Hi, we want a gesture-controlled stunt car in next year's toy range, for kids of about eight and up, 200,000 a year. The trick is that it twists itself, on command, from a long low stance into a short tall one and back. In the tall stance the body should sit at least 25 mm higher and the wheels at least 20 mm closer together, and the change should take under a second. It also has to drive sideways and spin on the spot. If it lands on its roof in the low stance, it just drives on. I'd like the wheels and flanks to glow, and some sound.

In the low stance it has to fit 350 x 200 x 95 mm in the box and weigh no more than 900 g. Give me 1.3 m/s on a smooth floor, a 15 degree ramp, 30 m of radio reach and 0.45 h of mixed play at 11 W average. The wrist sensor, the hand transmitter (both 2.4 GHz) and the USB charging lead are separate jobs. The lead charges one 3.7 V lithium cell and ends in an XT30 connector, so match that. It'll be used on indoor floors and dry paths, with dust and grit but no puddles. It has to take the EN 71-1 compression load, 110 N on its top, and the ASTM F963 torque test, 0.45 N m on whatever a child can twist.

We're a toy moulder with a small wire-heading shop. Our moulds open straight, and we can only run slides on small parts. Final assembly is people with screwdrivers, hand presses and holding nests, so don't count on welding or robots.

## Design

**What the loads come to**

At 900 g the car weighs 8.8 N, and a 15° ramp asks 8.8 × sin 15° = 2.3 N of thrust. The 110 N on the middle of the roof puts 55 N on each axle and 27.5 N on each wheel. The 0.45 N m test acts on the wheels, which are free to turn, and on whatever joint makes the stance change. Running on the roof means that the wheels must stand out beyond the body both above and below.

**Sideways on two axles**

Plain wheels can't go sideways. Omni wheels with square-set rollers need axles at an angle to each other, and the stance change wants two plain cross axles. So I use mecanum wheels: 82 mm across, each with ten free rollers at 45° and its own motor. Track is 143 mm and wheelbase 228 mm.

**One roll that lifts and shortens**

The body hangs between two axle pods on two necks and rolls half a turn against both. Level neck axes set above the body's middle would lift it as it rolls over, but leave the wheelbase alone. Tilting each axis up by 20° toward its axle does both. The axle lies 18.7 mm off the neck axis; after half a turn it lies as far off on the other side. The body is then belly up, its seam rises from 44 to 73 mm above the floor, and the wheelbase shrinks to 202 mm.

A twist motor in each pod would let one end lag, and the car would rock on a diagonal. One motor in the body therefore turns a lengthwise 4 mm shaft. A 10-tooth bevel pinion at each end drives a 30-tooth gear on each neck. Both pinions sit on flats in one plane, so the pods are timed to each other.

**Five equal gearboxes**

A size 130 motor gives 15,000 rpm free and about 1 mN m at its rated 0.6 A. Three spur stages (9:32, 10:34, 10:34) make 41.1:1, so the wheel turns at 365 rpm, or 1.57 m/s unloaded. At 90% a stage it gives just over 0.029 N m, and four wheels push with 4 × 0.029 / 0.041 = 2.8 N against the ramp's 2.3 N. Two stages would need 58-tooth wheels, and the middle one would reach about 32 mm from the axle, where the pod ends at 26 mm.

The twist uses the same cartridge, followed by 2:1 and 3:1, which makes 247:1. Half a turn takes 0.5 s unloaded. Lifting a 2 N body by 29 mm asks only 0.02 N m on average; with friction I allow 0.1 N m. The motor gives 0.14 N m at rated current and 0.37 N m at its 1.3 A limit.

**A clutch that can't lose the timing**

A child will turn the body by hand. A clutch at each neck could slip alone and put the pods out of step, so the only one lies between motor and shaft. Its spring presses with 17.5 N, rising to 20 N as six 30° dogs ride out. At a mean radius of 5.7 mm and friction of 0.2, 20 × 5.7 × tan 41° gives 0.1 N m on the shaft, or 0.3 N m on the necks. That is above what the twist needs and below the test torque. At the ends of the half turn a lug on each journal meets the collar: 0.45 N m at 8.9 mm is 51 N, just under 3 MPa on the lug's flank.

**Holding the necks under 110 N**

Each neck is a hollow acetal journal in an ABS collar. The body screws clamp the collar by two ears, 40 mm inboard of the axle. Gussets in the shells hold its fins about 14 mm further in. Hence 55 × 40.5 / 14 = 160 N on two gussets and 215 N on two ears. The ears are 4 mm thick for that, and their posts have 3 mm webs. The wheel load bends the 4 mm axle over 16.5 mm: 27.5 × 16.5 / 6.3 = 72 MPa, easy for tempered 23MnB4.

**Power, light and wires**

One protected 18650 cell of 1500 mAh holds 5.55 Wh, which is 0.5 h at 11 W. It lies behind a screwed door in the belly, and its XT30 plug lifts out for charging. Wheel motors are limited to 1.1 A each, so with every motor at its limit the car draws 5.9 A, before the speaker's share. The cell's protection trips at 8 A.

The necks turn only half a turn, so six wires pass through a bore of about 6.8 mm, with 3 mm of slack and no slip rings. The wheel lamps stand still in the pod ends and shine out through windows in the smoked carriers and through clear hub lenses. Two position switches under a cam on the rear neck gear report the stance. With them, an accelerometer on the main board tells which way up the pods are.

**Moulds that open straight**

Body and pods part at their seams, and lamp windows, bearing holes and neck openings open onto them. Shells are ABS, lenses and carriers PC. Meshing gears alternate between acetal and PA6, so like never meshes with like. Five gearboxes a car make a million a year from one set of moulds. Only the small roller core needs slides; its TPE tread is moulded over it. The collar's mould opens along its bore and the ear holes stand at 70° to that, so they are drilled in a jig. Pins and twist shaft are cut and formed from wire, and the axle is headed.

**Putting it together by hand**

1. Gearboxes are closed as cartridges. The four for the wheels are laid in the lower pod shells with lamp panes and journal.
2. The pods are closed with four screws each; collar and neck gear follow.
3. Switches, speaker and boards go into the lower body. A nest holds both pods level on their stops while the shaft is laid in mesh.
4. The side lenses are laid in, and the upper shell, with its canopy on, closes over everything with four long screws.
5. The cell and door follow, and the wheels go on last, each with one central screw.

For service, a wheel comes off with its screw, and a pod opens from below.

**Check against the brief**

- Size: met, 310 x 178 x 82 mm against 350 x 200 x 95.
- Mass: 750 g budgeted, and an estimated 820 g as sized, against 900 g; to be weighed.
- Stance: 26 mm shorter against 20, met. The height is missed: the body's seam rises by 29 mm, but the clearance under the body grows by 22 mm, against 25 mm. The neck axes must lie 1 mm higher and tilt by 22°, under taller pod humps. The axles then lie 20.9 mm off them, which adds 2 × (20.9 × cos 22° − 18.7 × cos 20°) = 3.6 mm, and the twist shaft keeps its height under the roof. Under a second: about 0.6 s by calculation, to be tested.
- Speed: 1.57 m/s unloaded, to be tested under load. Ramp: 2.8 N of thrust at rated current against 2.3 N, before rolling losses; to be tested.
- Sideways and spin: met on its wheels, with a motor to each and equal roller hands on each diagonal.
- Driving on its roof: met on flat floors, with 82 − 77 = 5 mm of clearance. A crest sharper than about 5° grounds it; whether the buyer's paths allow that is still to be asked. The roller pattern is then reversed, so the turning lever falls from (228 + 143) / 2 = 185 to (228 − 143) / 2 = 42 mm and spins are weak. Unless the car sensed which way up it is, the driver would meet reversed controls. So the main board reads its accelerometer with the position switches, and reverses all four wheels while the pods are upside down. The lever keeps its sign, so this one reversal sets driving, sideways and turning right.
- Run time: 0.5 h at 11 W from the cell's full rated capacity, against 0.45 h; a thin margin, to be tested.
- Radio: the aerial is a 31 mm quarter wave; 30 m is to be tested.
- 110 N: not shown. Over the body's end, one neck takes 110 × 179 / 228 = 86 N, not 55. Even at 55 N a post's 3 x 7 mm web, if alone, sees 107.5 × 8.5 / 24.5 = 37 MPa, near ABS's yield. Webs, ears and gussets must be worked out for 86 N, thickened where they fail, and tested.
- 0.45 N m: clutch and stops hold as above. Pods twisted against each other bypass the clutch: 0.45 / 0.014 = 32 N on 7 mm bevel teeth, about 16 MPa, which PA6 bears. It goes to test.
- Light, sound and charging plug: met, by six lamp boards, a 27 mm speaker and an XT30U.

Weak spots:

- When the car hits a wall, the last gear stage stops the rotor with an estimated 0.8 N m, near the most it bears. This stays open: its teeth must be worked out for repeated blows, and widened if they fail.
- In the tall stance the belly stands higher than the wheels, so a car that falls over must twist back before it can drive.
- The treads leave short gaps, and the wheel rises and falls by about 0.4 mm.
- The slide switch is rated 6 A. Every motor at its limit and the speaker together draw 5.9 + 1 / 3.7 = 6.2 A, but for a second at most: then the main board stops each motor that stands at its limit. That is still over the rating, so the wheel motors' limit must come down to 1 A, which makes 5.8 A.
- The necks have only close fits against grit, and gear friction alone holds each stance. Neither is shown to be enough: the necks need a grit test, and a seal if they wear, and the holding torque must be worked out, and a detent added if it falls short.

**Before release**

The model that follows doesn't have the cure for the stance or the wheel motors' 1 A limit, and its strength under 110 N isn't shown. All three hold up its release. The taller humps, the collars' seats and the gussets have to be laid out for the new neck axes, and the room between body and pods checked through the whole half turn.

design.py (build123d, millimetres) builds the pieces and their assembly, and ends with product, the parts list, where each made piece names the folder of its shop programs. Its other words: bodies: what moves as one, the first standing still; joins: how the copies of a body hold; joints: a tree, each at 0 in the pose drawn; flexible: thin and springy; stops: copies that meet at the end of a range; couples: gears, screws, belts and cables; followers: pushed along until they touch; rolls: how it runs on the floor; cables: drawn only; order: each copy with the way it comes from, and how far; show: about six seconds of the product at work; along: threaded on before the wire is fixed; in_place: wound, tied or threaded where it sits; yearly: how many are made in a year; spec: the ratings, loads, sizes and flows of such a product; drives: what moves each axis. Part 1 of 3:

FILE: design.py
"""Gesture-controlled twisting stunt car: a body between two axle pods, on four mecanum wheels."""

import functools
import math
from bisect import bisect
from itertools import accumulate

from build123d import *


def tan(degrees):
    return math.tan(math.radians(degrees))


def polar(radius, degrees):
    return radius * math.cos(math.radians(degrees)), radius * math.sin(math.radians(degrees))


# ---------------------------------------------------------------- main sizes
WHEELBASE, TRACK, WHEEL_R = 228, 143, 41
SEAM_Z = 44  # the body's seam above the floor; the body's pieces are measured from it
NECK_Y, NECK_Z = 73, 2  # centre of a neck collar's ball
NECK_TILT, TWIST = 20, 180  # the neck axes rise outward, and turn half a turn
WALL, THIN, DRAFT, FIT = 2, 1.5, 1, 0.1
LIP_H, LIP_IN = 1.2, 0.95  # the lower shells' tongue stands in a rebate of the upper ones
GATE_ROOM = 0.6  # left free before the stub of a gate
ROOT_R, SHUT_OFF = 0.5, 4  # the round at the root of a rib or boss, and the lean of an edge at which the mould's halves shut on each other

# ---------------------------------------------------------------- tapping screws and their bosses
SCREW, SCREW_PILOT, SCREW_CLEAR, SCREW_WELL, SCREW_BOSS = 2.6, 2.1, 2.9, 5.6, 5.6
SMALL, SMALL_PILOT, SMALL_CLEAR, SMALL_WELL, SMALL_BOSS = 2.3, 1.85, 2.6, 5.2, 5
CARRIER_PILOT = 2.25  # wider in PC, which cracks round a tight screw
AXLE_THREAD, AXLE_CLEAR = 2.5, 2.8

# ---------------------------------------------------------------- wheel: z along the axle, from the middle of the rollers
ROLLERS, ROLLER_CIRCLE, ROLLER_SLANT = 10, 34, 45
ROLLER_R, ROLLER_END_R = WHEEL_R - ROLLER_CIRCLE, 5.9
SLEEVE_L, CORE_L, CORE_R, CORE_FLANGE_R = 23, 25.2, 3, 5.2
PIN_D, ROLLER_PIN_L, ROLLER_BORE = 2, 33, 2.2
SLOT_TIGHT, SLOT_FREE, SLOT_FUNNEL = 1.94, 2.04, 10  # the inner carrier's slots grip the pins, and funnels lead them in
LUG_R, LUG_AT = 3.7, CORE_L / 2 + 0.2
KEEPER_Y, KEEPER_D, KEEPER_Z = 10.6, 6.7, 5  # a round wall closes each slot behind the pin's end
BRACE_TURN, BRACE_T, BRACE_FOOT, BRACE_HEAD = 20, 1.1, 2.5, 10  # a brace from the drum keeps each lug from bending off its pin
LOBE_AT, LOBE_R, SCALLOP_R = (33.9, 9.9), 4.3, 7
FLANGE_R, FLANGE_IN, FLANGE_OUT, FLANGE_ROUND = 33.5, 13.4, 15.2, 1.2
DRUM_R, CUP_WALL, CUP_ROUND = 24.5, 1.4, 0.7
CARRIER_SCREW_R, CARRIER_WINDOW_R, CARRIER_PEG_R, CARRIER_GATE_R, CARRIER_GATE_D = 15, 6, 19.5, 7, 2.4
HUB_R, HUB_BORE_R, HUB_FLOOR, COLUMN_R, COLUMN_TOP = 5.6, 3.8, 2, 3.3, 9.5
SPOKES, SPOKE_T, SPOKE_H = 6, 1, 9
LENS_R, LENS_TOP, LENS_FIELD, LENS_SEAT = 32, 17.4, 16.4, 11
LENS_FIELD_R, LENS_DISH_R, LENS_WELL_R = 24, 14, 3.2
LENS_STUD_RINGS, LENS_STUDS = (16.3, 18.4, 20.5, 22.6), 30
LENS_FLUTES, FLUTE_RS = 72, (24.8, 27.2)
WHEEL_PHASE = {(1, -1): 22, (-1, -1): 14, (-1, 1): -16, (1, 1): -10}  # where a roller stands, from the top toward the front

# ---------------------------------------------------------------- gearbox, 41:1: z along the axle, from the motor's face
MODULE, MOTOR_TEETH, FIRST_TEETH, PINION_TEETH, WHEEL_TEETH = 0.5, 9, 32, 10, 34
SHIFT, MESH_PLAY, WHEEL_ADDENDUM, DEEP_ROOT = 0.3, 0.05, 1.1, 1.3  # long teeth stay in mesh when the bores' play is taken up
WHEEL_ROOT_R, PINION_ROOT_R, SHROUD_H = 0.3, 0.25, 0.3  # the teeth have round roots, and a shroud ties those of the last pinion at their foot
STAGE = MODULE * (PINION_TEETH + WHEEL_TEETH) / 2 + MESH_PLAY
FIRST_AT, SECOND_AT, MOTOR_BEARING = polar(STAGE, 30), polar(STAGE, -30), 170
MOTOR_AT = tuple(a + b for a, b in zip(FIRST_AT, polar(MODULE * (MOTOR_TEETH + FIRST_TEETH) / 2 + MESH_PLAY, MOTOR_BEARING)))
MOTOR_D, MOTOR_FLATS, MOTOR_L, MOTOR_NOSE_D, MOTOR_SHAFT_END, MOTOR_TAB = 20, 15, 25, 6, 9.5, 7.5  # size 130
GEAR_FROM, GEAR_TO, GEAR_WEB = 3, 14.5, 1.4
FIRST_FACE, FIRST_PINION_FACE, SECOND_FACE, OUTPUT_FACE = 2.4, 3.8, 3, 4.3  # the faces widen with the torque; the last stage stops the rotor when the car hits a wall
MOTOR_PINION_Z, MOTOR_PINION_FACE, FIRST_Z, SECOND_Z, OUTPUT_Z = 2.6, 6.4, 3.3, 6.3, 10
GEAR_PIN_L, GEAR_PIN_Z, GEAR_BORE, FIRST_HUB_R, SECOND_HUB_R = 16, 1, 2.15, 3.8, 3.3
PRESS, PINION_PRESS, LIGHT_PRESS = 0.08, 0.06, 0.04  # in the sizes; the crests of a knurl stand 0.05 a side higher
PLATE_T, PLATE_BACK, PLATE_HALF, TAB_HALF, TAB_H, CRADLE_H = 2, -12.6, 16.6, 5, 2.6, 5
GEAR_ROOM_R, SKIRT, CASE_STEP_Z, CASE_STEP_T = 9.3, 1, 10.5, 1.2  # the case shuts the gears in: a low room for the compound gears, a high one for the output gear
CASE_ROOM = [(-GEAR_ROOM_R, 5.4), (-11.4, 5.4), (-11.4, 11.1), (5, 11.1), (13.2, 8.2)]  # half outline of the high room
CASE_Z, CASE_T, CASE_TOP, NOSE_R, NOSE_END, NOSE_LAND = GEAR_TO + FIT, 1.6, 18.4, 4, 26, 5
POSTS = [(-8.5, 8.2), (-8.5, -8.2)]
AXLE_D, AXLE_BORE, AXLE_FROM, HEX_AF, HEX_L, HEX_Z = 4, 4.15, 0.4, 7, 8, NOSE_END + 0.2
AXLE_DRILL, AXLE_DRILL_L, AXLE_TAP, AXLE_FILLET = 2.05, 7.2, 6.4, 0.5
STUB_D, STUB_BORE = 3.5, 3.65  # the axle's inner end; the output gear stops on its shoulder
BACKSTOP_HALF, BACKSTOP_T, BACKSTOP_R, BACKSTOP_REACH, BACKSTOP_GUSSET = 6.3, 1.4, 5.1, 3, 9  # the forked stop behind each motor
GEARBOX_X = 29  # in a pod
HEX_MOUTH = TRACK / 2 - GEARBOX_X - HEX_Z  # in a wheel

# ---------------------------------------------------------------- pod: origin on the axle, +y toward the nose
POD_END, POD_END_R = 54.5, 17.5
POD_FACETS = [(21, 22.5, 21, 20.5), (24, 26, 23, 24), (42.5, 24, 21, 22.5), (44.5, 20.3, 19.6, 19.6), (49, 19, 18.8, 18.6), (51, 15.5, 15.5, 15.5)]  # x, nose, tail, height
FACET_WAYS = (2, 34, 64, 90, 118, 148, 178)  # the way each facet faces, from the nose over the top to the tail
BULGE_Y, BULGE_R, BULGE_END_R, BULGE_HALF = 4, 26.5, 21.5, 26
ARMOUR_STEP = 1.2
ARMOUR = [[(0, -14), (19.5, -14), (20.5, 8), (17.5, 19), (11, 27.5), (0, 27.5)],
          [(0, -12), (15, -12), (15, 6), (10.5, 17), (13, 22), (6.5, 29.3), (0, 29.3)]]  # half outlines of the two plates on the bulge
ARMOUR_GROOVES = [[(3.5, 4), (5, 4), (5, 19), (3.5, 21)], [(9, 4), (10.5, 3), (10.5, 9), (9, 13)]]
CROSS_GROOVE = [(-8, 1.2), (8, 1.2), (8, 2.4), (-8, 2.4)]
HUMP_ROWS = [(-24, 15.5, 24, 13), (-18, 16, 27.5, 16), (-10, 15, 30, 18), (-4, 12.5, 30.3, 18), (0, 8, 29.8, 16)]  # y, half width, height, depth
HUMP_FULL = 3
POD_PANELS = [[(26, 14.4), (41.3, 12.4), (41.3, 16.6), (26, 18)], [(26.5, 8.5), (41, 7), (41, 10.8), (26.5, 12.8)], [(30, -9), (41, -7), (41, -13), (30, -15)],
              [(33.4, -4), (34.6, -4), (34.6, 3.5), (33.4, 3.5)], [(37, -1.5), (38.2, -1.5), (38.2, 3), (37, 3)]]
POD_PANEL_DEPTH = 0.9
POD_SCREWS, POD_JOINT_Z = [(x, y) for s in (1, -1) for x, y in ((s * 12, 19), (s * 19, -15.6))], LIP_H + FIT
LAMP_WINDOW, WINDOW_DRAFT = (-13, -5.7, 5.5), 3  # y from, y to, half height
PANE_FLANGE, PANE_T, PANE_FEET, PANE_Z = 0.8, 1, (-11.9, -5.25), POD_END - GEARBOX_X - WALL - 2 * FIT  # a clear pane shuts each window

# ---------------------------------------------------------------- neck: z along its axis, outward from the ball's centre
BALL_R, COLLAR_FACE, COLLAR_BACK, COLLAR_CUT_Y, BARREL_TAPER, COLLAR_WALL = 16, 12, -17, 62.8, 0.85, 1.8
JOURNAL_R, JOURNAL_NECK_R, WIRE_BORE_R, JOURNAL_PLAY, SEAT_DRAFT = 8, 10, 3.5, 0.1, 0.6
STOP_R, STOP_HALF, STOP_Z = 9.75, 2.5, 0  # the journal's lug ends the half turn in a groove of the collar, and bears 3.6 N m by hand
FIN_TOP, FIN_T, FIN_END = -4.3, 3, COLLAR_BACK + 0.6
GUSSET_X, LOW_GUSSET_X, GUSSET_FROM, GUSSET_T = 10.2, 14.5, 58.6, 1.6  # gussets of both shells hold the collar's fins between them
KEY_EDGE, KEY_T = [(11.3, -3.5), (13, 4), (13.4, 10), (13.2, 15)], 2.5  # the flange that keys the journal into the pod's hump
KEY_LEDGES = (7.5, 11)
KEY_Y = HUMP_ROWS[0][0] + WALL + 0.3
NECK_SCREW_R, DOG_W, DOG_FROM, DOG_TO = 5.7, 3.5, 4.9, 7.3
BUNDLE_R, TIE_R, TIE_Z = 1.9, 2.5, -6.8  # the six wires of a neck
POST_X, POST_Y, POST_R, POST_TOP, EAR_R, EAR_T = 19.5, 73.5, 3.1, 11, 4, 4  # 110 N on the body puts 110 N on each ear, and 80 N on each gusset
POST_WEB, POST_FOOT, POST_FOOT_R, POST_SEAT, EAR_HOLE, SPIGOT_H = 3, -10.5, 3.7, 5.5, 4.8, 2.5  # a spigot on each lower post locates the collar's ear

# ---------------------------------------------------------------- twist drive, 247:1 with its gearbox
TWIST_MODULE, CLUTCH_TEETH, TWIST_TEETH = 0.8, 34, 17
BEVEL_MODULE, NECK_TEETH, BEVEL_TEETH, BEVEL_SHIFT = 1, 30, 10, 0.4  # deep enough to stay in mesh with all plays taken up
BEVEL_FACE, NECK_GEAR_WEB, NECK_GEAR_RIM_R = 7, 2.2, 9.8
NECK_GEAR_Z = COLLAR_BACK - 2 * FIT - BEVEL_FACE  # the large end of its teeth
NECK_PITCH_R, BEVEL_PITCH_R = BEVEL_MODULE * NECK_TEETH / 2, BEVEL_MODULE * BEVEL_TEETH / 2
BEVEL_Y = NECK_Y + polar(NECK_GEAR_Z, NECK_TILT)[0] + polar(NECK_PITCH_R, NECK_TILT + 90)[0]
SHAFT_Z = NECK_Z + polar(NECK_GEAR_Z, NECK_TILT)[1] + polar(NECK_PITCH_R, NECK_TILT + 90)[1] + BEVEL_PITCH_R
APEX_Y = NECK_Y + (SHAFT_Z - NECK_Z) / tan(NECK_TILT)  # where the shaft's axis meets a neck's
CAM_R, CAM_W, CAM_T, CAM_H = 11.3, 2.6, 4, 5
SHAFT_D, SHAFT_BORE, SHAFT_END, SHAFT_POINT, SEAT_Y, SEAT_T, BEVEL_HUB_R = 4, 4.15, 52, 0.7, 37, 2, 3.7
FLATS_AF, FLATS_Y = 3, 39.5  # the flats at both ends lie in one plane and time the pods to each other; each pinion stops on their shoulders
THRUST_Y = SEAT_Y + SEAT_T / 2 + 0.4  # the hubs that keep the shaft between its seats
BEVEL_PRESS = 0.1  # the bevel pinions have no knurl, and still hold the twist shaft endwise when damp has swollen them
# The one greased clutch lies between the motor and the shaft, so the pods never lose their timing.
# It slips at 0.3 N m on the necks: the twist asks 0.1, and the motor gives 0.37 at its current limit.
CLUTCH_Y, CLUTCH_FACE, CLUTCH_R, CLUTCH_HUB_L = 24.5, 5, 8, 4
CLUTCH_DOGS, CLUTCH_DOG_H, CLUTCH_RAMP, CLUTCH_DOG_R = 6, 0.8, 30, (4.4, 7)
SPRING_WIRE, SPRING_D, SPRING_COILS, SPRING_FREE, SPRING_L = 0.8, 7, 5, 14, 9  # 17.5 N fitted, 20 N with the dogs out
WASHER_T, CLIP_T, CLIP_GROOVE_D, CLIP_GROOVE_W = 0.5, 0.6, 3.2, 0.65  # ISO 7092 and DIN 6799
HUB_Y, SPRING_Y = CLUTCH_Y + CLUTCH_FACE, CLUTCH_Y - SPRING_L
CLIP_YS = (SPRING_Y - WASHER_T - CLIP_T, HUB_Y + CLUTCH_HUB_L)  # one clip behind the spring and one behind the hub take its thrust
TWIST_BOX_Y, TWIST_BOX_Z, TWIST_PINION_Z, TWIST_PINION_FACE = -3.2, 7, 0.2, 7.5
TWIST_BOX_X = math.sqrt((TWIST_MODULE * (CLUTCH_TEETH + TWIST_TEETH) / 2 + FIT) ** 2 - (SHAFT_Z - TWIST_BOX_Z) ** 2)
NOSE_SEAT_Y = TWIST_BOX_Y + NOSE_END - 2

# ---------------------------------------------------------------- body skin
BODY_END = 65
BODY_ROWS = [(-BODY_END, 21, 17.8, 21), (-56, 25.5, 24, 24), (-44, 31.5, 28.3, 25), (-30, 38.5, 31, 25), (-12, 43, 32.5, 25),
             (6, 44, 32.5, 25), (24, 42, 32, 25), (42, 35.5, 28.5, 25), (56, 27.5, 23.5, 24), (BODY_END, 22, 18.5, 21)]  # y, half width, height, depth
BODY_FULL, BELLY_FULL = 4, 3.2  # 2 is an ellipse, more is fuller; the flat crown lies 5 inside the wheels, so the car runs on its back
RELIEF = 0.8  # depth of the canopy's bed, the creases and the vents
CANOPY_EDGE = [(12.5, -62), (18.5, -48.5), (25, -35), (30.5, -18), (24.5, 1), (16, 21.5), (7.5, 31.5)]
CANOPY_TIP, CANOPY_PROUD = 34, 0.5
CANOPY_FRONT = CANOPY_EDGE[0][1] + GATE_ROOM - 2 * FIT  # the front edge stands back in its bed to clear the gate's stub
SHOULDER_R = 5.5  # a round ridge rises from each flank and runs round the canopy's rear, about this centre line:
SHOULDER = [(33.5, -24, 12), (35, -19, 19.5), (35, -13.5, 24.2), (33, -5.5, 27), (28.5, 8, 27.5), (23.3, 20.5, 27.3), (14.5, 32, 26.7), (0, 39, 25.2)]
CANOPY_POSTS, CANOPY_POST_L, CANOPY_FLOOR = [((10, -44), 21.5), ((-10, -44), 21.5), ((0, 8), 26)], 5.5, 1.3  # place and lower end
SCOOP_AT, SCOOP_R, SCOOP_Z, SCOOP_LEAN, SCOOP_FALL = (65, -80.5), 51, 12.5, 10, 35
# Each crease and vent has an upright inner wall (x, y) and a level sill (y, z).
CREASES = [([(42.3, -6), (39.8, 2), (35.5, 13), (29.5, 26), (20, 41)], [(-6, 15), (2, 20.5), (13, 25.5), (26, 27.6), (41, 27.5)])]
VENTS = [([(41, 4), (34.5, 27)], [(4, 21.5), (27, 24.2)]), ([(42.2, 8), (37.5, 25)], [(8, 17.5), (15.5, 8.5), (21, 14), (25, 22)])]
STRIP_FROM, STRIP_TO, STRIP_H, STRIP_PROUD, STRIP_FLANGE = -41, 36, 5, 0.6, 1.2
STRIP_BACK, STRIP_RIBS = WALL + 0.45 + STRIP_FLANGE, (-36, 29)

# ---------------------------------------------------------------- belly and what it holds
KEEL_HALF, KEEL_FROM, KEEL_TO, KEEL_Z, KEEL_LEAN = 23.5, -46, 46, -26, 15
CELL_D, CELL_L, CELL_Y, CELL_Z = 18.6, 68, -37.5, -14.7  # protected 18650
BAY_R, BAY_FROM, BAY_TO, BAY_ROUND = 9.7, -38, 37, 0.8
POCKET_X, POCKET_Z, POCKET_HOLE, POCKET_HOLE_D = 20.2, -18.7, (14.8, -33.5), 3.8  # the lead runs the length of the pocket, so the plug lifts out to be parted
PLUG_SIZE, PLUG_PITCH, PLUG_Y, PLUG_SLEEVE = (10.2, 21, 5.2), 5, 12, 5  # XT30U, mated, with sleeves over its solder cups
MOTOR_WIRE, LAMP_WIRE, SUPPLY_WIRE = 1.1, 0.7, 1.4  # 26, 30 and 22 AWG
LEAD_TIE_R, LEAD_Z, LEAD_Y = 1.5, -11.8, 45.5
FORK_XS, FORK_Y, FORK_TOP, FORK_FLOOR, FORK_SLOT, FORK_T = (-6.8, -16.5), 42, -6.5, -13.2, 2.3, 1.2  # forks keep the wires off the neck gears
DOOR_LEFT, DOOR_RIGHT, DOOR_FROM, DOOR_TO, DOOR_T, DOOR_SCREW_Y = -12, 22, -40.5, 45.5, 1.6, 41.3
DOOR_CUP_R, DOOR_SEAT, DOOR_SLIDE, DOOR_RIB_X, DOOR_RIB_END, DOOR_RIB_H, DOOR_SADDLES = 4, KEEL_Z + 2.2, 3, 7.6, 29, 4, (-28, 22)
INSERT_D, INSERT_L, INSERT_Z = 3.5, 4, DOOR_SEAT + THIN + WASHER_T
DOOR_TABS, DOOR_TAB_W, DOOR_TAB_L, DOOR_TAB_T = (-6, 6), 5, 2.4, 1.2
SWITCH_AT, SWITCH_Z, SWITCH_SIZE, SWITCH_HOLES, SWITCH_THROW = (-17.3, -22), -18.5, (6.7, 12.7, 6.4), 9.5, 3
SWITCH_EAR_T = 0.6
SPEAKER_AT, SPEAKER_Z, SPEAKER_D, SPEAKER_T, SOUND_SLOTS = (-25.7, 9), -12, 27, 5, 5
LIMIT_SIZE, LIMIT_Y, LIMIT_PLUNGER = (8.6, 4.8, 6), 48.2, 1.6
LIMIT_STROKE, LIMIT_SPARE = 1.2, 0.8  # it makes after 0.5, so the cam may stand 0.7 high or low
LIMIT_TIP_Z = NECK_Z + (LIMIT_Y - LIMIT_PLUNGER / 2 - NECK_Y) * tan(NECK_TILT) - CAM_T / 2 / polar(1, NECK_TILT)[0]  # pressed by the cam
LIMIT_Z = LIMIT_TIP_Z - 1.2 - LIMIT_SIZE[2]

# ---------------------------------------------------------------- boards
BOARD_Z, BOARD_T = -1.5, 1.2
BOARD_EDGE = [(5, -34), (5, 21), (-16.5, 21), (-16.5, 33), (-32, 33), (-36, 21), (-36, 1), (-27.5, 1), (-27.5, -34)]
BOARD_SCREWS, BOARD_RESTS = [(-24, -30.5), (-28.5, 28.5)], [(0, -28), (0, 16)]
JST_PH, JST_ZH, PICOBLADE, NANO_FIT = (2, 3.9, 4.5, 8), (1.5, 3, 3.5, 5.6), (1.25, 3, 3.2, 5.7), (2.5, 4.9, 6.4, 15)  # pitch, length beyond the end pins, width, height with the plug
# Each two-pin socket is of another series, so that no lead fits the wrong one.
SOCKETS = {"front": (JST_PH, 6, -11.5, -30.3, 0), "rear": (JST_PH, 6, -20, 24.5, 90), "supply": (NANO_FIT, 2, -23.2, -23.1, 90), "lamps": (JST_ZH, 2, -24, -13.5, 90),
           "twist": (JST_PH, 2, -24, -5.5, 90), "speaker": (PICOBLADE, 2, -32.5, 5.5, 90), "limits": (JST_PH, 4, -32.5, 15.5, 90)}  # series, pins, x, y, turn
AERIAL_AT, AERIAL_END, AERIAL_H = (-6.5, 18.8), (3.6, 0), 5
ACCELEROMETER_AT, ACCELEROMETER_SIZE = (-10, -10), (2, 2, 1)
LAMP_W, LAMP_T, LAMP_PADS, LAMP_PAD_X = 8, 1, (-3, -1, 1, 3), -2.1
LAMP_HOLES = POSTS[0][1]
SIDE_LAMP_AT, SIDE_LAMP_TURN = (33.4, -17), 10


# ================================================================ shapes that several pieces share
def outline(points, z=0.0):
    return Face(Wire.make_polygon([(x, y, z) for x, y in points]))


def both_sides(half):
    """A half outline that starts and ends on x = 0, with its mirror image."""
    return half[1:-1] + [(-x, y) for x, y in half[-2:0:-1]]


def faceted(rings):
    """A solid with flat faces through rings of corners."""
    sides = [(a[k - 1], a[k], b[k], b[k - 1]) for a, b in zip(rings, rings[1:]) for k in range(len(a))]
    return Solid(Shell([Face(Wire.make_polygon(corners)) for corners in (rings[0], *sides, rings[-1])])).fix()


def grown(points, by):
    """A polygon with each side moved outward."""
    corners = [Vector(p) for p in points]
    way = math.copysign(1, sum(a.cross(b).Z for a, b in zip(corners, corners[1:] + corners[:1])))
    normals = [(corners[k] - corners[k - 1]).normalized().cross(Vector(0, 0, way)) for k in range(len(corners))]
    return [tuple(p + (m + n) * (by / (1 + m.dot(n))))[:2] for p, m, n in zip(corners, normals, normals[1:] + normals[:1])]


def prism(points, tip, root, draft=DRAFT):
    """The polygon at z = tip, growing by the draft on its way to z = root."""
    return faceted([[(x, y, tip) for x, y in points], [(x, y, root) for x, y in grown(points, tan(draft) * abs(root - tip))]])


def block(x0, x1, y0, y1, tip, root, draft=DRAFT):
    """A rib, pad or pocket of these sizes at z = tip, growing by the draft toward z = root."""
    return prism([(x0, y0), (x1, y0), (x1, y1), (x0, y1)], tip, root, draft)


def drafted(face, tip, root, draft=DRAFT):
    """The same for a flat face with curved edges."""
    large = Face(face.outer_wire().offset_2d(tan(draft) * abs(root - tip), kind=Kind.INTERSECTION))
    solid = Solid.extrude_taper(large if large.normal_at().Z > 0 else -large, (0, 0, abs(root - tip)), draft)
    return (solid if tip > root else solid.mirror(Plane.XY)).moved(Pos(Z=root))


def within(skin, features):
    """What of the features lies inside the skin."""
    return (features[0].fuse(*features[1:]) & skin).solids()


def peg(at, d, tip, root, draft=DRAFT):
    """A boss or hole of diameter d at z = tip, growing by the draft toward z = root."""
    plane, high = Plane((*at, tip), z_dir=(0, 0, root - tip)), abs(root - tip)
    return Solid.make_cone(d / 2, d / 2 + high * tan(draft), high, plane) if draft else Solid.make_cylinder(d / 2, high, plane)


def pilot(at, d, floor, mouth):
    """A cored hole for a tapping screw, of diameter d where the screw grips."""
    return peg(at, d - 2 * (abs(mouth - floor) - 3) * tan(SEAT_DRAFT), floor, mouth, SEAT_DRAFT)


def rod(start, way, d, length):
    return Solid.make_cylinder(d / 2, length, Plane(start, z_dir=way))


def turned(profile):
    """The outline (radius, z) revolved about z."""
    return Solid.revolve(Face(Wire.make_polygon([(r, 0, z) for r, z in profile])), 360, Axis.Z)


def mirrored(shapes):
    return [*shapes, *(s.mirror(Plane.YZ) for s in shapes)]


def level_edges(part, z):
    """The edges that lie at the height z."""
    return part.edges().filter_by(lambda e: all(abs((e @ t).Z - z) < 1e-4 for t in (0, 0.3, 1)))


def roots(part, before):
    """The edges in which what was added since meets the part as it was before."""
    return new_edges(before, combined=part).filter_by(lambda e: before.distance_to(e @ 0.5) < 1e-3)


def seam_face(solid):
    """The flat face by which a half shell lies on z = 0."""
    return max((f for f in solid.faces() if abs(f.center().Z) < 1e-4 and f.bounding_box().size.Z < 1e-3), key=lambda f: f.area)


def past_seam(solid, reach):
    """A half solid, carried straight on across the seam."""
    return solid + Solid.extrude(seam_face(solid), (0, 0, reach))


def arch(y, half, crown, full):
    """A closed section across y: a foot of 2 x half on the seam, and a superelliptic arch up or down to z = crown that leans in by its draft."""
    lean, turns = tan(2 * DRAFT) * abs(crown), [k * math.pi / 400 for k in range(401)]
    rise = [math.sin(t) ** (2 / full) if 0 < k < 400 else 0 for k, t in enumerate(turns)]
    fine = [Vector((half - lean * r) * math.copysign(abs(math.cos(t)) ** (2 / full), math.cos(t)), y, crown * r) for t, r in zip(turns, rise)]
    run = [0, *accumulate((b - a).length for a, b in zip(fine, fine[1:]))]
    spots = [(bisect(run, s := run[-1] * k / 12) - 1, s) for k in range(1, 12)]
    points = [fine[0], *(fine[i] + (fine[i + 1] - fine[i]) * ((s - run[i]) / (run[i + 1] - run[i])) for i, s in spots), fine[-1]]
    ways = [Vector(-lean, 0, way * crown).normalized() * (run[-1] / 12) for way in (1, -1)]
    return Wire([Edge.make_spline(points, ways, parameters=list(range(13)), scale=False), Edge.make_line(fine[-1], fine[0])])


def row_at(rows, y, inset=0.0):
    """Half width, height and depth at y, on smooth curves through the rows and inset under them."""
    rates = [[(v - u) / (b[0] - a[0]) for u, v in zip(a, b)] for a, b in zip(rows, rows[1:])]
    slopes = [rates[0], *([2 * p * q / (p + q) if p * q > 0 else 0 for p, q in zip(a, b)] for a, b in zip(rates, rates[1:])), rates[-1]]
    k = min(max(bisect([r[0] for r in rows], y) - 1, 0), len(rows) - 2)
    h = rows[k + 1][0] - rows[k][0]
    t = (y - rows[k][0]) / h
    return [(1 + 2 * t) * (1 - t) ** 2 * a + t * (1 - t) ** 2 * h * p + t * t * (3 - 2 * t) * b + t * t * (t - 1) * h * q
            - inset * math.hypot(1, 6 * t * (1 - t) * (b - a) / h + (1 - t) * (1 - 3 * t) * p + t * (3 * t - 2) * q)
            for a, b, p, q in zip(rows[k], rows[k + 1], slopes[k], slopes[k + 1])][1:]


def hull(rows, side, full, inset, count):
    """The upper (side 1) or lower (-1) half of a smooth solid along y, inset under its skin, with drafted ends."""
    start, end = rows[0][0], rows[-1][0]
    stations = [start - 0.5 + (end - start + 1) * k / (count - 1) for k in range(count)]
    sizes = [row_at(rows, y, inset) for y in stations]
    lofted = Solid.make_loft([arch(y, s[0], side * s[1 if side > 0 else 2], full) for y, s in zip(stations, sizes)])
    return lofted & block(-100, 100, start + inset, end - inset, -side, side * 60, -DRAFT)


def teeth(module, count, shift=0.0, addendum=1.0, thinner=0.02, dedendum=1.25):
    """The outline of an involute gear with a tooth on +x."""
    pitch = module * count / 2
    base, root, tip = polar(pitch, 20)[0], pitch + module * (shift - dedendum), pitch + module * (shift + addendum)
    involute = lambda r: (lambda a: math.tan(a) - a)(math.acos(min(base / r, 1)))
    half = lambda r: math.degrees((module * (math.pi / 2 + 2 * shift * tan(20)) - thinner) / 2 / pitch + involute(pitch) - involute(r))
    radii = [root + (tip - root) * k / 4 for k in range(5)]
    edges = []
    for k in range(count):
        mid, step = 360 * k / count, 360 / count
        rising, falling = [polar(r, mid - half(r)) for r in radii], [polar(r, mid + half(r)) for r in radii[::-1]]
        edges += [Edge.make_spline([Vector(p) for p in rising]), Edge.make_three_point_arc(rising[-1], polar(tip, mid), falling[0]),
                  Edge.make_spline([Vector(p) for p in falling]), Edge.make_three_point_arc(falling[-1], polar(root, mid + step / 2), polar(root, mid + step - half(root)))]
    return Face(Wire(edges))


def spur(module, count, z, face, shift=0.0, addendum=1.0, thinner=0.02, dedendum=1.25, root_r=0.0):
    section = teeth(module, count, shift, addendum, thinner, dedendum)
    if root_r:
        section = section.fillet_2d(root_r, [v for v in section.vertices() if math.hypot(v.X, v.Y) < module * count / 2])
    return Solid.extrude(section.moved(Pos(Z=z)), (0, 0, face))


def bevel(count, shift, addendum, apex):
    """Bevel teeth of the full module on z = 0, tapering toward the apex on +z."""
    return Solid.make_loft([teeth(BEVEL_MODULE * (1 - z / apex), count, shift, addendum, 0.1).outer_wire().moved(Pos(Z=z)) for z in (0, BEVEL_FACE)], ruled=True)


def hexagon(across, tip, root, draft=0.0):
    return prism([polar(across / math.sqrt(3), 60 * k) for k in range(6)], tip, root, draft)


def pin_profile(length):
    return [(0, 0), (PIN_D / 2 - 0.2, 0), (PIN_D / 2, 0.2), (PIN_D / 2, length - 0.2), (PIN_D / 2 - 0.2, length), (0, length)]


NECK = Pos(0, NECK_Y, NECK_Z) * Rot(NECK_TILT - 90, 0, 0)  # the rear neck in the body's frame; its +y points down
POD = Pos(0, WHEELBASE / 2, WHEEL_R - SEAM_Z)  # the rear pod in the body's frame
NECK_IN_POD = POD.inverse() * NECK
ENDS = {-1: Rot(0, 0, 180), 1: Rot(0, 0, 0)}  # the front end is the rear one turned round


# ================================================================ wheel
def make_roller_core():
    with BuildPart() as core:
        with BuildSketch(Plane.XZ):
            half = [(ROLLER_BORE / 2, CORE_L / 2), (CORE_FLANGE_R - 0.3, CORE_L / 2), (CORE_FLANGE_R, CORE_L / 2 - 0.3), (CORE_FLANGE_R, SLEEVE_L / 2), (CORE_R, SLEEVE_L / 2 - 0.2)]
            Polygon(*[(r, -z) for r, z in half], *half[::-1], align=None)
        revolve(axis=Axis.Z)
    return core.part


def make_roller_sleeve():
    """Soft tread, barrelled so that the ten rollers make one circle."""
    end = SLEEVE_L / 2
    with BuildPart() as sleeve:
        with BuildSketch(Plane.XZ) as profile:
            with BuildLine():
                ThreePointArc((ROLLER_END_R, -end), (ROLLER_R, 0), (ROLLER_END_R, end))
                Polyline((ROLLER_END_R, end), (CORE_FLANGE_R, end), (CORE_R, end - 0.2), (CORE_R, 0.2 - end), (CORE_FLANGE_R, -end), (ROLLER_END_R, -end))
            make_face()
            fillet(profile.vertices().group_by(Axis.X)[-1], 0.6)
        revolve(axis=Axis.Z)
    return sleeve.part


def make_roller_pin():
    with BuildPart() as pin:
        with BuildSketch(Plane.XZ):
            Polygon(*pin_profile(ROLLER_PIN_L), align=None)
        revolve(axis=Axis.Z)
    return pin.part


def roller_places(hand):
    return [Rot(0, 0, 360 * k / ROLLERS) * Pos(ROLLER_CIRCLE, 0, 0) * Rot(-hand * ROLLER_SLANT, 0, 0) for k in range(ROLLERS)]


@functools.cache
def carrier(slot_w):
    """A right-hand cup with ten lugs; each pin end lies in a slot that opens only toward the other carrier."""
    first = roller_places(1)[0]
    face = Wire.make_circle(LUG_R).moved(first * Pos(Z=LUG_AT))
    lug = Solid.make_loft([face, Wire.make_circle(LOBE_R).moved(Pos(*LOBE_AT, FLANGE_IN))], ruled=True)
    lug += peg((ROLLER_CIRCLE, KEEPER_Y), KEEPER_D, KEEPER_Z, FLANGE_IN) - peg((0, 0), 4 * ROLLER_R, 0, LUG_AT, 0).moved(first)
    reach, half = ROLLER_PIN_L / 2 + FIT, SLOT_FREE / 2
    seat = [(first * Pos(0, y, z)).position for y, z in ((-half, LUG_AT - 2), (-half, reach), (half, reach))]
    top, slope = seat[1].Z, tan(SEAT_DRAFT)
    section = [*((c.Y, c.Z) for c in seat), (seat[2].Y + slope * (seat[2].Z - 4), 4), (seat[0].Y, 4)]
    slot = faceted([[(ROLLER_CIRCLE + s * (slot_w / 2 + slope * (top - z)), y, z) for y, z in section] for s in (-1, 1)])
    mouth = [(PIN_D / 2, LUG_AT - 2), (PIN_D / 2, reach - FIT), (6, reach - 4.2), (6, LUG_AT - 2)]
    funnel = faceted([[(s * (slot_w / 2 + (y - PIN_D / 2) * tan(SLOT_FUNNEL)), y, z) for y, z in mouth] for s in (-1, 1)]).moved(first)
    lean = tan(DRAFT) * FLANGE_IN
    side = [(DRUM_R - CUP_WALL / 2, BRACE_FOOT), (FLANGE_R, BRACE_HEAD), (FLANGE_R, FLANGE_IN), (DRUM_R - CUP_WALL / 2, FLANGE_IN)]
    brace = faceted([[(r, s * (BRACE_T / 2 + slope * (z - BRACE_FOOT)), z) for r, z in side] for s in (-1, 1)]).rotate(Axis.Z, BRACE_TURN)
    with BuildPart() as cup:
        with BuildSketch(Plane.XY.offset(FLANGE_IN)) as flange:
            Circle(FLANGE_R)
            with PolarLocations(0, ROLLERS), Locations(LOBE_AT):
                Circle(LOBE_R + FIT)
            fillet([v for v in flange.vertices() if abs(math.hypot(v.X, v.Y) - FLANGE_R) < 1e-3 and abs(v.Y) > 1e-3], SCALLOP_R)
        extrude(amount=FLANGE_OUT - FLANGE_IN)
        fillet(cup.edges().group_by(Axis.Z)[-1], FLANGE_ROUND)
        add(turned([(0, 0), (DRUM_R - lean, 0), (DRUM_R, FLANGE_IN), (0, FLANGE_IN)]))
        add(turned([(0, FLANGE_OUT), (DRUM_R - CUP_WALL, FLANGE_OUT), (DRUM_R - CUP_WALL - lean, CUP_WALL), (0, CUP_WALL)]), mode=Mode.SUBTRACT)
        for z, radius in ((0, CUP_ROUND + CUP_WALL), (CUP_WALL, CUP_ROUND), (FLANGE_IN, CUP_ROUND), (FLANGE_OUT, FLANGE_ROUND)):
            fillet(level_edges(cup, z).sort_by(SortBy.LENGTH)[-1], radius)
        with PolarLocations(0, ROLLERS):
            add([lug, brace])
            add(slot + funnel, mode=Mode.SUBTRACT)
        with PolarLocations(CARRIER_SCREW_R - 0.5, 3, 60):  # the lamps shine through
            Cylinder(CARRIER_WINDOW_R, 4 * CUP_WALL, mode=Mode.SUBTRACT)
    return cup.part


def make_inner_carrier_right():
    seat = HEX_MOUTH - HEX_L
    spoke = block(HUB_R - 0.5, DRUM_R - CUP_WALL + 0.2, -SPOKE_T / 2, SPOKE_T / 2, SPOKE_H, CUP_WALL / 2, SEAT_DRAFT)
    with BuildPart() as part:
        add(carrier(SLOT_TIGHT))
        add(peg((0, 0), 2 * HUB_R, HEX_MOUTH - 0.2, CUP_WALL / 2))
        fillet(level_edges(part, CUP_WALL) & part.edges(Select.LAST), CUP_ROUND)
        bare = part.part
        with PolarLocations(0, SPOKES, 180 / SPOKES):
            add(spoke.fillet(0.4, level_edges(spoke, SPOKE_H).filter_by(Axis.X)))
        fillet(roots(part.part, bare), ROOT_R)
        add([hexagon(HEX_AF + FIT, seat, HEX_MOUTH, SEAT_DRAFT), peg((0, 0), HEX_AF, HEX_MOUTH - 0.9, HEX_MOUTH, 45),
             peg((0, 0), 2 * HUB_BORE_R, seat - HUB_FLOOR, 0), peg((0, 0), AXLE_CLEAR, 0, HEX_MOUTH, 0)], mode=Mode.SUBTRACT)
        with PolarLocations(CARRIER_SCREW_R, 3):
            Cylinder(SCREW_CLEAR / 2, 4 * CUP_WALL, mode=Mode.SUBTRACT)
        with Locations((CARRIER_PEG_R, 0)):
            Cylinder(1 + FIT / 2, 4 * CUP_WALL, mode=Mode.SUBTRACT)
    return part.part


def make_outer_carrier_right():
    spigot = HEX_L + HUB_FLOOR + GATE_ROOM - HEX_MOUTH
    with BuildPart() as part:
        add(carrier(SLOT_FREE))
        add([peg((0, 0), 2 * COLUMN_R, COLUMN_TOP, CUP_WALL / 2), *(peg(polar(CARRIER_SCREW_R, turn), SCREW_BOSS, 8.8, CUP_WALL / 2) for turn in (0, 120, 240))])
        fillet(level_edges(part, CUP_WALL) & part.edges(Select.LAST), CUP_ROUND)
        add([peg((0, 0), 2 * HUB_BORE_R - FIT, spigot, CUP_WALL / 2), peg((CARRIER_PEG_R, 0), 1.8, -CUP_WALL, CUP_WALL / 2, 3)])
        add(peg((0, 0), AXLE_CLEAR, spigot, COLUMN_TOP, SEAT_DRAFT), mode=Mode.SUBTRACT)
        with Locations((CARRIER_GATE_R, 0)):  # clears the inner carrier's gate
            Cylinder(CARRIER_GATE_D / 2 + GATE_ROOM, 4 * CUP_WALL, mode=Mode.SUBTRACT)
        with PolarLocations(CARRIER_SCREW_R, 3):
            add(pilot((0, 0), CARRIER_PILOT, 7.5, 0), mode=Mode.SUBTRACT)
    return part.part


def make_inner_carrier_left():
    with BuildPart() as part:
        add(mirror(make_inner_carrier_right(), Plane.XZ, mode=Mode.PRIVATE))
    return part.part


def make_outer_carrier_left():
    with BuildPart() as part:
        add(mirror(make_outer_carrier_right(), Plane.XZ, mode=Mode.PRIVATE))
    return part.part


def make_hub_lens():
    """Clear cap: a rounded rim with fine flutes, a field of prisms, a dish, and the well for the wheel screw."""
    spigot, dish, under = DRUM_R - CUP_WALL - 2 * FIT, LENS_FIELD - 1.2, LENS_FIELD - THIN
    stud = Solid.make_loft([outline([(1.6, 0), (0, 1.3), (-1.6, 0), (0, -1.3)]).outer_wire(), outline([(0.32, 0), (0, 0.26), (-0.32, 0), (0, -0.26)], 0.35).outer_wire()], ruled=True)
    flute = faceted([[(r, y, top - drop) for y, drop in ((-0.7, 0.6), (0.7, 0.6), (0.15, 0), (-0.15, 0))] for r, top in zip(FLUTE_RS, (LENS_FIELD + 0.5, LENS_TOP + FIT))])
    with BuildPart() as lens:
        with BuildSketch(Plane.XZ):
            with BuildLine():
                ThreePointArc((LENS_R, FLANGE_OUT + 0.8), (LENS_R - 3.6, LENS_TOP), (LENS_FIELD_R + 0.5, LENS_FIELD))
                Line((LENS_FIELD_R + 0.5, LENS_FIELD), (LENS_DISH_R + 0.4, LENS_FIELD))
                ThreePointArc((LENS_DISH_R + 0.4, LENS_FIELD), (LENS_DISH_R - 0.4, LENS_FIELD + 0.5), (LENS_DISH_R - 1.2, LENS_FIELD))
                ThreePointArc((LENS_DISH_R - 1.2, LENS_FIELD), (8, dish + 0.35), (LENS_WELL_R + 0.8, dish))
                Polyline((LENS_WELL_R + 0.8, dish), (LENS_WELL_R + 0.1, dish - 0.7), (LENS_WELL_R, LENS_SEAT), (AXLE_CLEAR / 2, LENS_SEAT), (AXLE_CLEAR / 2, COLUMN_TOP),
                         (LENS_WELL_R + THIN - 0.1, COLUMN_TOP), (LENS_WELL_R + THIN, dish - THIN), (LENS_DISH_R - 0.4, under), (spigot - 1.3, under),
                         (spigot - 1.2, FLANGE_OUT - 2), (spigot - 0.3, FLANGE_OUT - 2), (spigot, FLANGE_OUT - 1.6), (spigot, FLANGE_OUT), (LENS_R, FLANGE_OUT), (LENS_R, FLANGE_OUT + 0.8))
            make_face()
        revolve(axis=Axis.Z)
        for k, radius in enumerate(LENS_STUD_RINGS):
            with PolarLocations(radius, LENS_STUDS, k * 180 / LENS_STUDS):
                add(stud.moved(Pos(Z=LENS_FIELD)))
        with PolarLocations(0, LENS_FLUTES, 180 / LENS_FLUTES):
            add(flute)
    return lens.part


# ================================================================ gearbox, five alike: four for the wheels, one for the twist
def motor_section(grow, z):
    round_ = Face(Wire.make_circle(MOTOR_D / 2 + grow))
    return (round_ & Face.make_rect(2 * MOTOR_D, MOTOR_FLATS + 2 * grow)).faces()[0].moved(Pos(Z=z))


def make_motor():
    with BuildPart() as motor:
        extrude(motor_section(0, 0), -MOTOR_L)
        add([peg((0, 0), MOTOR_NOSE_D, 1.6, 0, 0), peg((0, 0), 10, -MOTOR_L - 2, -MOTOR_L, 0)])
        with Locations((MOTOR_TAB, 0, -MOTOR_L), (-MOTOR_TAB, 0, -MOTOR_L)):  # terminals
            Box(0.4, 2, 2, align=(Align.CENTER, Align.CENTER, Align.MAX))
        with Locations((0, -6.2, -MOTOR_L)):  # suppression capacitor
            Box(4, 2, 2.5, align=(Align.CENTER, Align.CENTER, Align.MAX))
        add(peg((0, 0), PIN_D + 0.04, -MOTOR_L - 1, 2, 0), mode=Mode.SUBTRACT)
    return motor.part


def make_motor_shaft():
    with BuildPart() as shaft:
        add(peg((0, 0), PIN_D, -MOTOR_L - 0.95, MOTOR_SHAFT_END, 0))
    return shaft.part


def make_motor_pinion():
    """Bored through for the shaft of a size 130 motor; a recessed ram presses it on until the shaft stands 0.5 out."""
    with BuildPart() as pinion:
        add(spur(MODULE, MOTOR_TEETH, MOTOR_PINION_Z, MOTOR_PINION_FACE, SHIFT))
        add(peg((0, 0), PIN_D - PINION_PRESS, 0, MOTOR_SHAFT_END, 0), mode=Mode.SUBTRACT)
    return pinion.part


def gear_wheel(count, z, width, hub_r):
    """A wheel of the gearbox, cored from both faces down to a web."""
    rim, deep = MODULE * count / 2 - 2, (width - GEAR_WEB) / 2
    with BuildPart() as wheel:
        add(spur(MODULE, count, z, width, -SHIFT, WHEEL_ADDENDUM, root_r=WHEEL_ROOT_R))
        for face, way in ((z, 1), (z + width, -1)):
            add(turned([(hub_r, face), (rim, face), (rim - 0.2, face + way * deep), (hub_r + 0.2, face + way * deep)]), mode=Mode.SUBTRACT)
    return wheel.part


def make_first_gear():
    with BuildPart() as gear:
        add(gear_wheel(FIRST_TEETH, FIRST_Z, FIRST_FACE, FIRST_HUB_R))
        add(spur(MODULE, PINION_TEETH, FIRST_Z + FIRST_FACE, FIRST_PINION_FACE, SHIFT, dedendum=DEEP_ROOT, root_r=PINION_ROOT_R))
        add([peg((0, 0), 3.45, GEAR_TO, FIRST_Z + FIRST_FACE + FIRST_PINION_FACE), peg((0, 0), 2 * FIRST_HUB_R, GEAR_FROM, FIRST_Z, 0)])
        add([peg((0, 0), GEAR_BORE, 0, CASE_Z, 0), peg((0, 0), GEAR_BORE, GEAR_TO - THIN, GEAR_TO, 2 * DRAFT)], mode=Mode.SUBTRACT)  # the bore's idle end has draft
    return gear.part


def make_second_gear():
    with BuildPart() as gear:
        add(gear_wheel(WHEEL_TEETH, SECOND_Z, SECOND_FACE, SECOND_HUB_R))
        add(spur(MODULE, PINION_TEETH, SECOND_Z + SECOND_FACE, GEAR_TO - SECOND_Z - SECOND_FACE, SHIFT, dedendum=DEEP_ROOT, root_r=PINION_ROOT_R))
        add([peg((0, 0), 4, GEAR_FROM, SECOND_Z), peg((0, 0), 2 * SECOND_HUB_R, SECOND_Z + SECOND_FACE + SHROUD_H, SECOND_Z + SECOND_FACE, 0)])
        add(peg((0, 0), GEAR_BORE, 0, CASE_Z, 0), mode=Mode.SUBTRACT)
    return gear.part


def make_output_gear():
    with BuildPart() as gear:
        add(gear_wheel(WHEEL_TEETH, OUTPUT_Z, OUTPUT_FACE, 4))
        add(peg((0, 0), 7.4, OUTPUT_Z, GEAR_TO, 0))
        add([peg((0, 0), STUB_D - PRESS, 0, CASE_Z, 0), peg((0, 0), STUB_D - PRESS, GEAR_TO - (AXLE_D - STUB_D + PRESS) / 2, GEAR_TO, 45)], mode=Mode.SUBTRACT)
    return gear.part


def make_gear_pin():
    """Knurled at its foot, which is pressed into the plate; the case shuts it in."""
    with BuildPart() as pin:
        with BuildSketch(Plane.XZ):
            Polygon(*pin_profile(GEAR_PIN_L), align=None)
        revolve(axis=Axis.Z)
    return pin.part


def axle_shank():
    stub = STUB_D / 2
    return [(0, AXLE_FROM), (stub - 0.3, AXLE_FROM), (stub, AXLE_FROM + 0.3), (stub, GEAR_TO - (AXLE_D - STUB_D) / 2), (AXLE_D / 2, GEAR_TO)]


def make_axle():
    """Headed and heat-treated stub axle: knurled under the output gear, with a tapped hexagon for the wheel."""
    end = HEX_Z + HEX_L
    with BuildPart() as axle:
        add(turned([*axle_shank(), (AXLE_D / 2, HEX_Z), (0, HEX_Z)]))
        add(hexagon(HEX_AF, HEX_Z, end) & turned([(0, HEX_Z), (HEX_AF, HEX_Z), (HEX_AF, end - HEX_AF / 2 - 0.2), (HEX_AF / 2 - 0.2, end), (0, end)]))
        fillet([e for e in axle.edges().filter_by(GeomType.CIRCLE) if abs(e.center().Z - HEX_Z) < FIT], AXLE_FILLET)
        add([peg((0, 0), AXLE_THREAD, end - AXLE_TAP, end, 0), peg((0, 0), AXLE_DRILL, end - AXLE_DRILL_L, end, 0)], mode=Mode.SUBTRACT)
    return axle.part


def round_pins(r):
    """The face that reaches r beyond both gear pins."""
    with BuildSketch() as plan:
        SlotCenterToCenter(2 * FIRST_AT[1], 2 * r, rotation=90)
    return plan.face().moved(Pos(X=FIRST_AT[0]))


def gear_rooms(wall, roof, low_roof):
    """The two rooms of the gear case, grown by its walls and roofs, and rounded where these meet."""
    def room(face, top):
        solid = drafted(face, top, PLATE_T, SEAT_DRAFT)
        return solid.fillet(ROOT_R + wall / 4, level_edges(solid, top))
    corners = grown([*CASE_ROOM[::-1], *((x, -y) for x, y in CASE_ROOM)], wall)
    radii = [1 - wall / 2, 1 + wall / 4, 1 + wall, 1 + wall, 1 + wall]
    with BuildSketch() as plan:
        add(outline(corners))
        for corner, radius in zip(corners, radii[::-1] + radii):
            fillet(plan.vertices().sort_by_distance(corner)[0], radius)
    return room(plan.face(), CASE_Z + roof) + room(round_pins(GEAR_ROOM_R + wall), CASE_STEP_Z + low_roof)

def make_gear_plate():
    """Carries the motor, the pins and the axle's inner end; its two tabs stand in sockets of the shells."""
    half = [(PLATE_BACK, 11.5), (-7.5, PLATE_HALF), (-TAB_HALF, PLATE_HALF), (-TAB_HALF, PLATE_HALF + TAB_H - 0.6), (0.6 - TAB_HALF, PLATE_HALF + TAB_H),
            (TAB_HALF - 0.6, PLATE_HALF + TAB_H), (TAB_HALF, PLATE_HALF + TAB_H - 0.6), (TAB_HALF, PLATE_HALF), (7.5, PLATE_HALF), (13, 14)]
    with BuildPart() as plate:
        with BuildSketch():
            Polygon(*half[::-1], *[(x, -y) for x, y in half], align=None)
            add(round_pins(GEAR_ROOM_R + SKIRT + 2 * FIT))
        extrude(amount=PLATE_T)
        with Locations(MOTOR_AT):
            add(drafted(motor_section(1.3, 0), -CRADLE_H, 0))
            add(drafted(motor_section(0.02, 0), 0, -CRADLE_H, SEAT_DRAFT), mode=Mode.SUBTRACT)
        add([*(peg(at, 4.4, GEAR_FROM - 2 * FIT, 1) for at in (FIRST_AT, SECOND_AT)), peg((0, 0), 6.6, GEAR_FROM - 0.3, 1), *(peg(at, SMALL_BOSS - 0.2, CASE_Z, 1, SEAT_DRAFT) for at in POSTS)])
        add([peg(MOTOR_AT, MOTOR_NOSE_D + FIT, 0, GEAR_FROM, 0), peg((0, 0), STUB_BORE, 0, GEAR_FROM, 0),
             *(peg(at, PIN_D - LIGHT_PRESS, GEAR_PIN_Z, GEAR_FROM, 0) for at in (FIRST_AT, SECOND_AT)), *(pilot(at, SMALL_PILOT, THIN, CASE_Z) for at in POSTS)], mode=Mode.SUBTRACT)
    return plate.part


def make_gear_case():
    """Its skirt stands on the plate and closes the gearbox; its nose is the axle's outer bearing."""
    with BuildPart() as case:
        add(gear_rooms(SKIRT, CASE_T, CASE_STEP_T))
        fillet(level_edges(case, CASE_STEP_Z + CASE_STEP_T).filter_by(Axis.Y).sort_by(Axis.X)[0], ROOT_R)
        add(gear_rooms(0, 0, 0), mode=Mode.SUBTRACT)
        add([peg((0, 0), 2 * NOSE_R, NOSE_END, CASE_Z + 1), *(peg(at, 4.6, CASE_TOP, CASE_Z + 1) for at in (FIRST_AT, SECOND_AT)), *(peg(at, SMALL_BOSS, CASE_TOP, CASE_Z + 1) for at in POSTS)])
        fillet(level_edges(case, CASE_Z + CASE_T) & case.edges(Select.LAST), ROOT_R)
        add([peg((0, 0), AXLE_BORE, CASE_Z, NOSE_END, 0), peg((0, 0), AXLE_BORE + 0.3, NOSE_END - NOSE_LAND, CASE_Z), peg((0, 0), AXLE_BORE, NOSE_END - AXLE_FILLET, NOSE_END, 45),
             *(peg(at, PIN_D + FIT / 2, GEAR_PIN_Z + GEAR_PIN_L + 2 * FIT, CASE_Z, 3) for at in (FIRST_AT, SECOND_AT)), *(peg(at, SMALL_CLEAR, CASE_Z, CASE_TOP, 0) for at in POSTS)], mode=Mode.SUBTRACT)
        add(peg(SECOND_AT, 4, CASE_Z + GATE_ROOM - FIT, CASE_Z, 3), mode=Mode.SUBTRACT)  # clears the second gear's gate
    return case.part


def plate_socket(x, y, z, side, along_x):
    """Four ribs round a gear plate's tab, above (side 1) or below the axle at x, y, z."""
    a, b = (TAB_HALF + FIT, PLATE_T / 2 + FIT / 2)[::1 if along_x else -1]
    tip, root = z + side * (PLATE_HALF + FIT / 2), z + side * 36
    pocket = [block(x - a, x + a, y - b, y + b, tip, root, -SEAT_DRAFT), block(x - a + FIT, x + a - FIT, y - b + FIT, y + b - FIT, tip + side * 0.6, tip, 45)]
    return block(x - a - THIN, x + a + THIN, y - b - THIN, y + b + THIN, tip, root, SEAT_DRAFT).cut(*pocket)


def motor_stop():
    """A fork round the motor's rear bearing, with a gusset behind it. The origin is the middle of the motor's back, which faces -y; the shell is at +z."""
    root, face = 30, -FIT - 0.05
    fork = block(-BACKSTOP_HALF, BACKSTOP_HALF, face - BACKSTOP_T, face, BACKSTOP_REACH, root, SEAT_DRAFT) - rod((0, 1, 0), (0, -1, 0), 2 * BACKSTOP_R, 4)
    gusset = faceted([[(s * (0.6 + (z - BACKSTOP_R) * tan(SEAT_DRAFT)), y, z) for s, y in ((-1, -1), (1, -1), (1, -back), (-1, -back))]
                      for z, back in ((BACKSTOP_R + 0.4, 2), (BACKSTOP_R + 12, BACKSTOP_GUSSET), (root, BACKSTOP_GUSSET + 0.5))])
    return fork + gusset


def make_lamp_pane():
    """Fills a lamp's window; its flange lies behind the pod's wall, and its feet stand on the lamp board."""
    x0, x1, high = LAMP_WINDOW
    belly = high * tan(WINDOW_DRAFT)
    window = [(x0, -high), (x1, -high), (x1 + belly, 0), (x1, high), (x0, high), (x0 - belly, 0)]
    with BuildPart() as pane:
        with BuildSketch(Plane.XY.offset(PANE_Z)):
            with Locations(((x0 + x1) / 2, 0)):
                RectangleRounded(x1 - x0 + 2 * PANE_FLANGE, 2 * (high + PANE_FLANGE), 1.5)
        extrude(amount=-PANE_T)
        add(prism(grown(window, -FIT), PANE_Z + WALL, PANE_Z))
        add([block(x - 0.5, x + 0.5, y - 0.5, y + 0.5, CASE_TOP + LAMP_T, PANE_Z - PANE_T) for x in PANE_FEET for y in (0.6 - high, high - 0.6)])
    return pane.part


# ================================================================ neck and twist drive
def journal_radius(z):
    return JOURNAL_R + z * tan(SEAT_DRAFT)


def ears():
    return [(s * POST_X, POST_Y) for s in (1, -1)]


def barrel_radius(z):
    return BALL_R + z * tan(BARREL_TAPER)


def fins(gap):
    """The slab in which a collar's two side fins lie."""
    return block(-20, 20, FIN_TOP - gap, FIN_TOP + FIN_T, FIN_END, COLLAR_FACE, SEAT_DRAFT)


def make_neck_collar():
    """The ball at a body end: the neck's bearing and its stops. The body screws clamp its two ears."""
    to_neck, room, foot, groove = NECK.inverse(), BALL_R - COLLAR_WALL, JOURNAL_R + COLLAR_WALL, STOP_R + 2 * JOURNAL_PLAY
    bore = lambda z: journal_radius(z) + JOURNAL_PLAY
    floor, backing = STOP_Z - 0.4, groove + COLLAR_WALL
    with BuildPart() as core:  # cored from inside the body, except for three fins and the wall round the groove
        with BuildSketch(Plane.XZ):
            with BuildLine():
                top = math.sqrt(room ** 2 - (foot + 1) ** 2)
                RadiusArc((room, 0), (foot + 1, top), -room)
                Polyline((foot + 1, top), (foot + 0.2, top), (foot - 0.1, COLLAR_BACK), (room + 0.2, COLLAR_BACK), (room, 0))
            make_face()
        revolve(axis=Axis.Z)
        add(block(-20, 20, 40, COLLAR_CUT_Y, -30, 30, 0).moved(to_neck) - peg((0, 0), 2 * foot + 1, 5, COLLAR_BACK - 1, 0))
        wall = turned([(0, floor - COLLAR_WALL), (backing - 0.1, floor - COLLAR_WALL), (backing, 6), (20, 6), (20, COLLAR_FACE), (0, COLLAR_FACE)])
        add([fins(0), block(-0.7, 0.7, 0, 20, FIN_END, COLLAR_FACE, SEAT_DRAFT), wall & block(-20, 20, FIN_TOP + 1, 20, -20, 20, 0)], mode=Mode.SUBTRACT)
    with BuildPart() as collar:
        with BuildSketch(Plane.XZ):
            with BuildLine():
                face = math.sqrt(BALL_R ** 2 - COLLAR_FACE ** 2)
                RadiusArc((BALL_R, 0), (face, COLLAR_FACE), -BALL_R)
                Polyline((face, COLLAR_FACE), (0, COLLAR_FACE), (0, COLLAR_BACK), (barrel_radius(COLLAR_BACK), COLLAR_BACK), (BALL_R, 0))
            make_face()
        revolve(axis=Axis.Z)
        add(core.part, mode=Mode.SUBTRACT)
        ear = peg(ears()[0], 2 * EAR_R, -EAR_T / 2, EAR_T / 2, 0) + block(room + 0.5, POST_X, POST_Y - EAR_R, POST_Y + EAR_R, -EAR_T / 2, EAR_T / 2, 0)
        add([shape.moved(to_neck) for shape in mirrored([ear])])
        add([peg(at, EAR_HOLE, -EAR_T, EAR_T, 0).moved(to_neck) for at in ears()], mode=Mode.SUBTRACT)
        add(turned([(0, COLLAR_BACK), (bore(COLLAR_BACK), COLLAR_BACK), (bore(COLLAR_FACE - 0.4), COLLAR_FACE - 0.4), (bore(COLLAR_FACE) + 0.4, COLLAR_FACE), (0, COLLAR_FACE)]), mode=Mode.SUBTRACT)
        add(peg((0, 0), 2 * groove, COLLAR_FACE, floor, -SEAT_DRAFT) & block(-20, 20, -STOP_HALF - 0.015, 20, floor, COLLAR_FACE + 1, SEAT_DRAFT), mode=Mode.SUBTRACT)
    return collar.part


def key_slab(y0, y1):
    """All that lies between two upright planes of the pod, in the neck's frame."""
    return block(-40, 40, y0, y1, -40, 50, 0).moved(NECK_IN_POD.inverse())


def dogs(grow, z0, z1):
    return [block(-DOG_W / 2 - grow, DOG_W / 2 + grow, *sorted((s * (DOG_FROM - grow), s * (DOG_TO + grow))), z0, z1, 0) for s in (1, -1)]
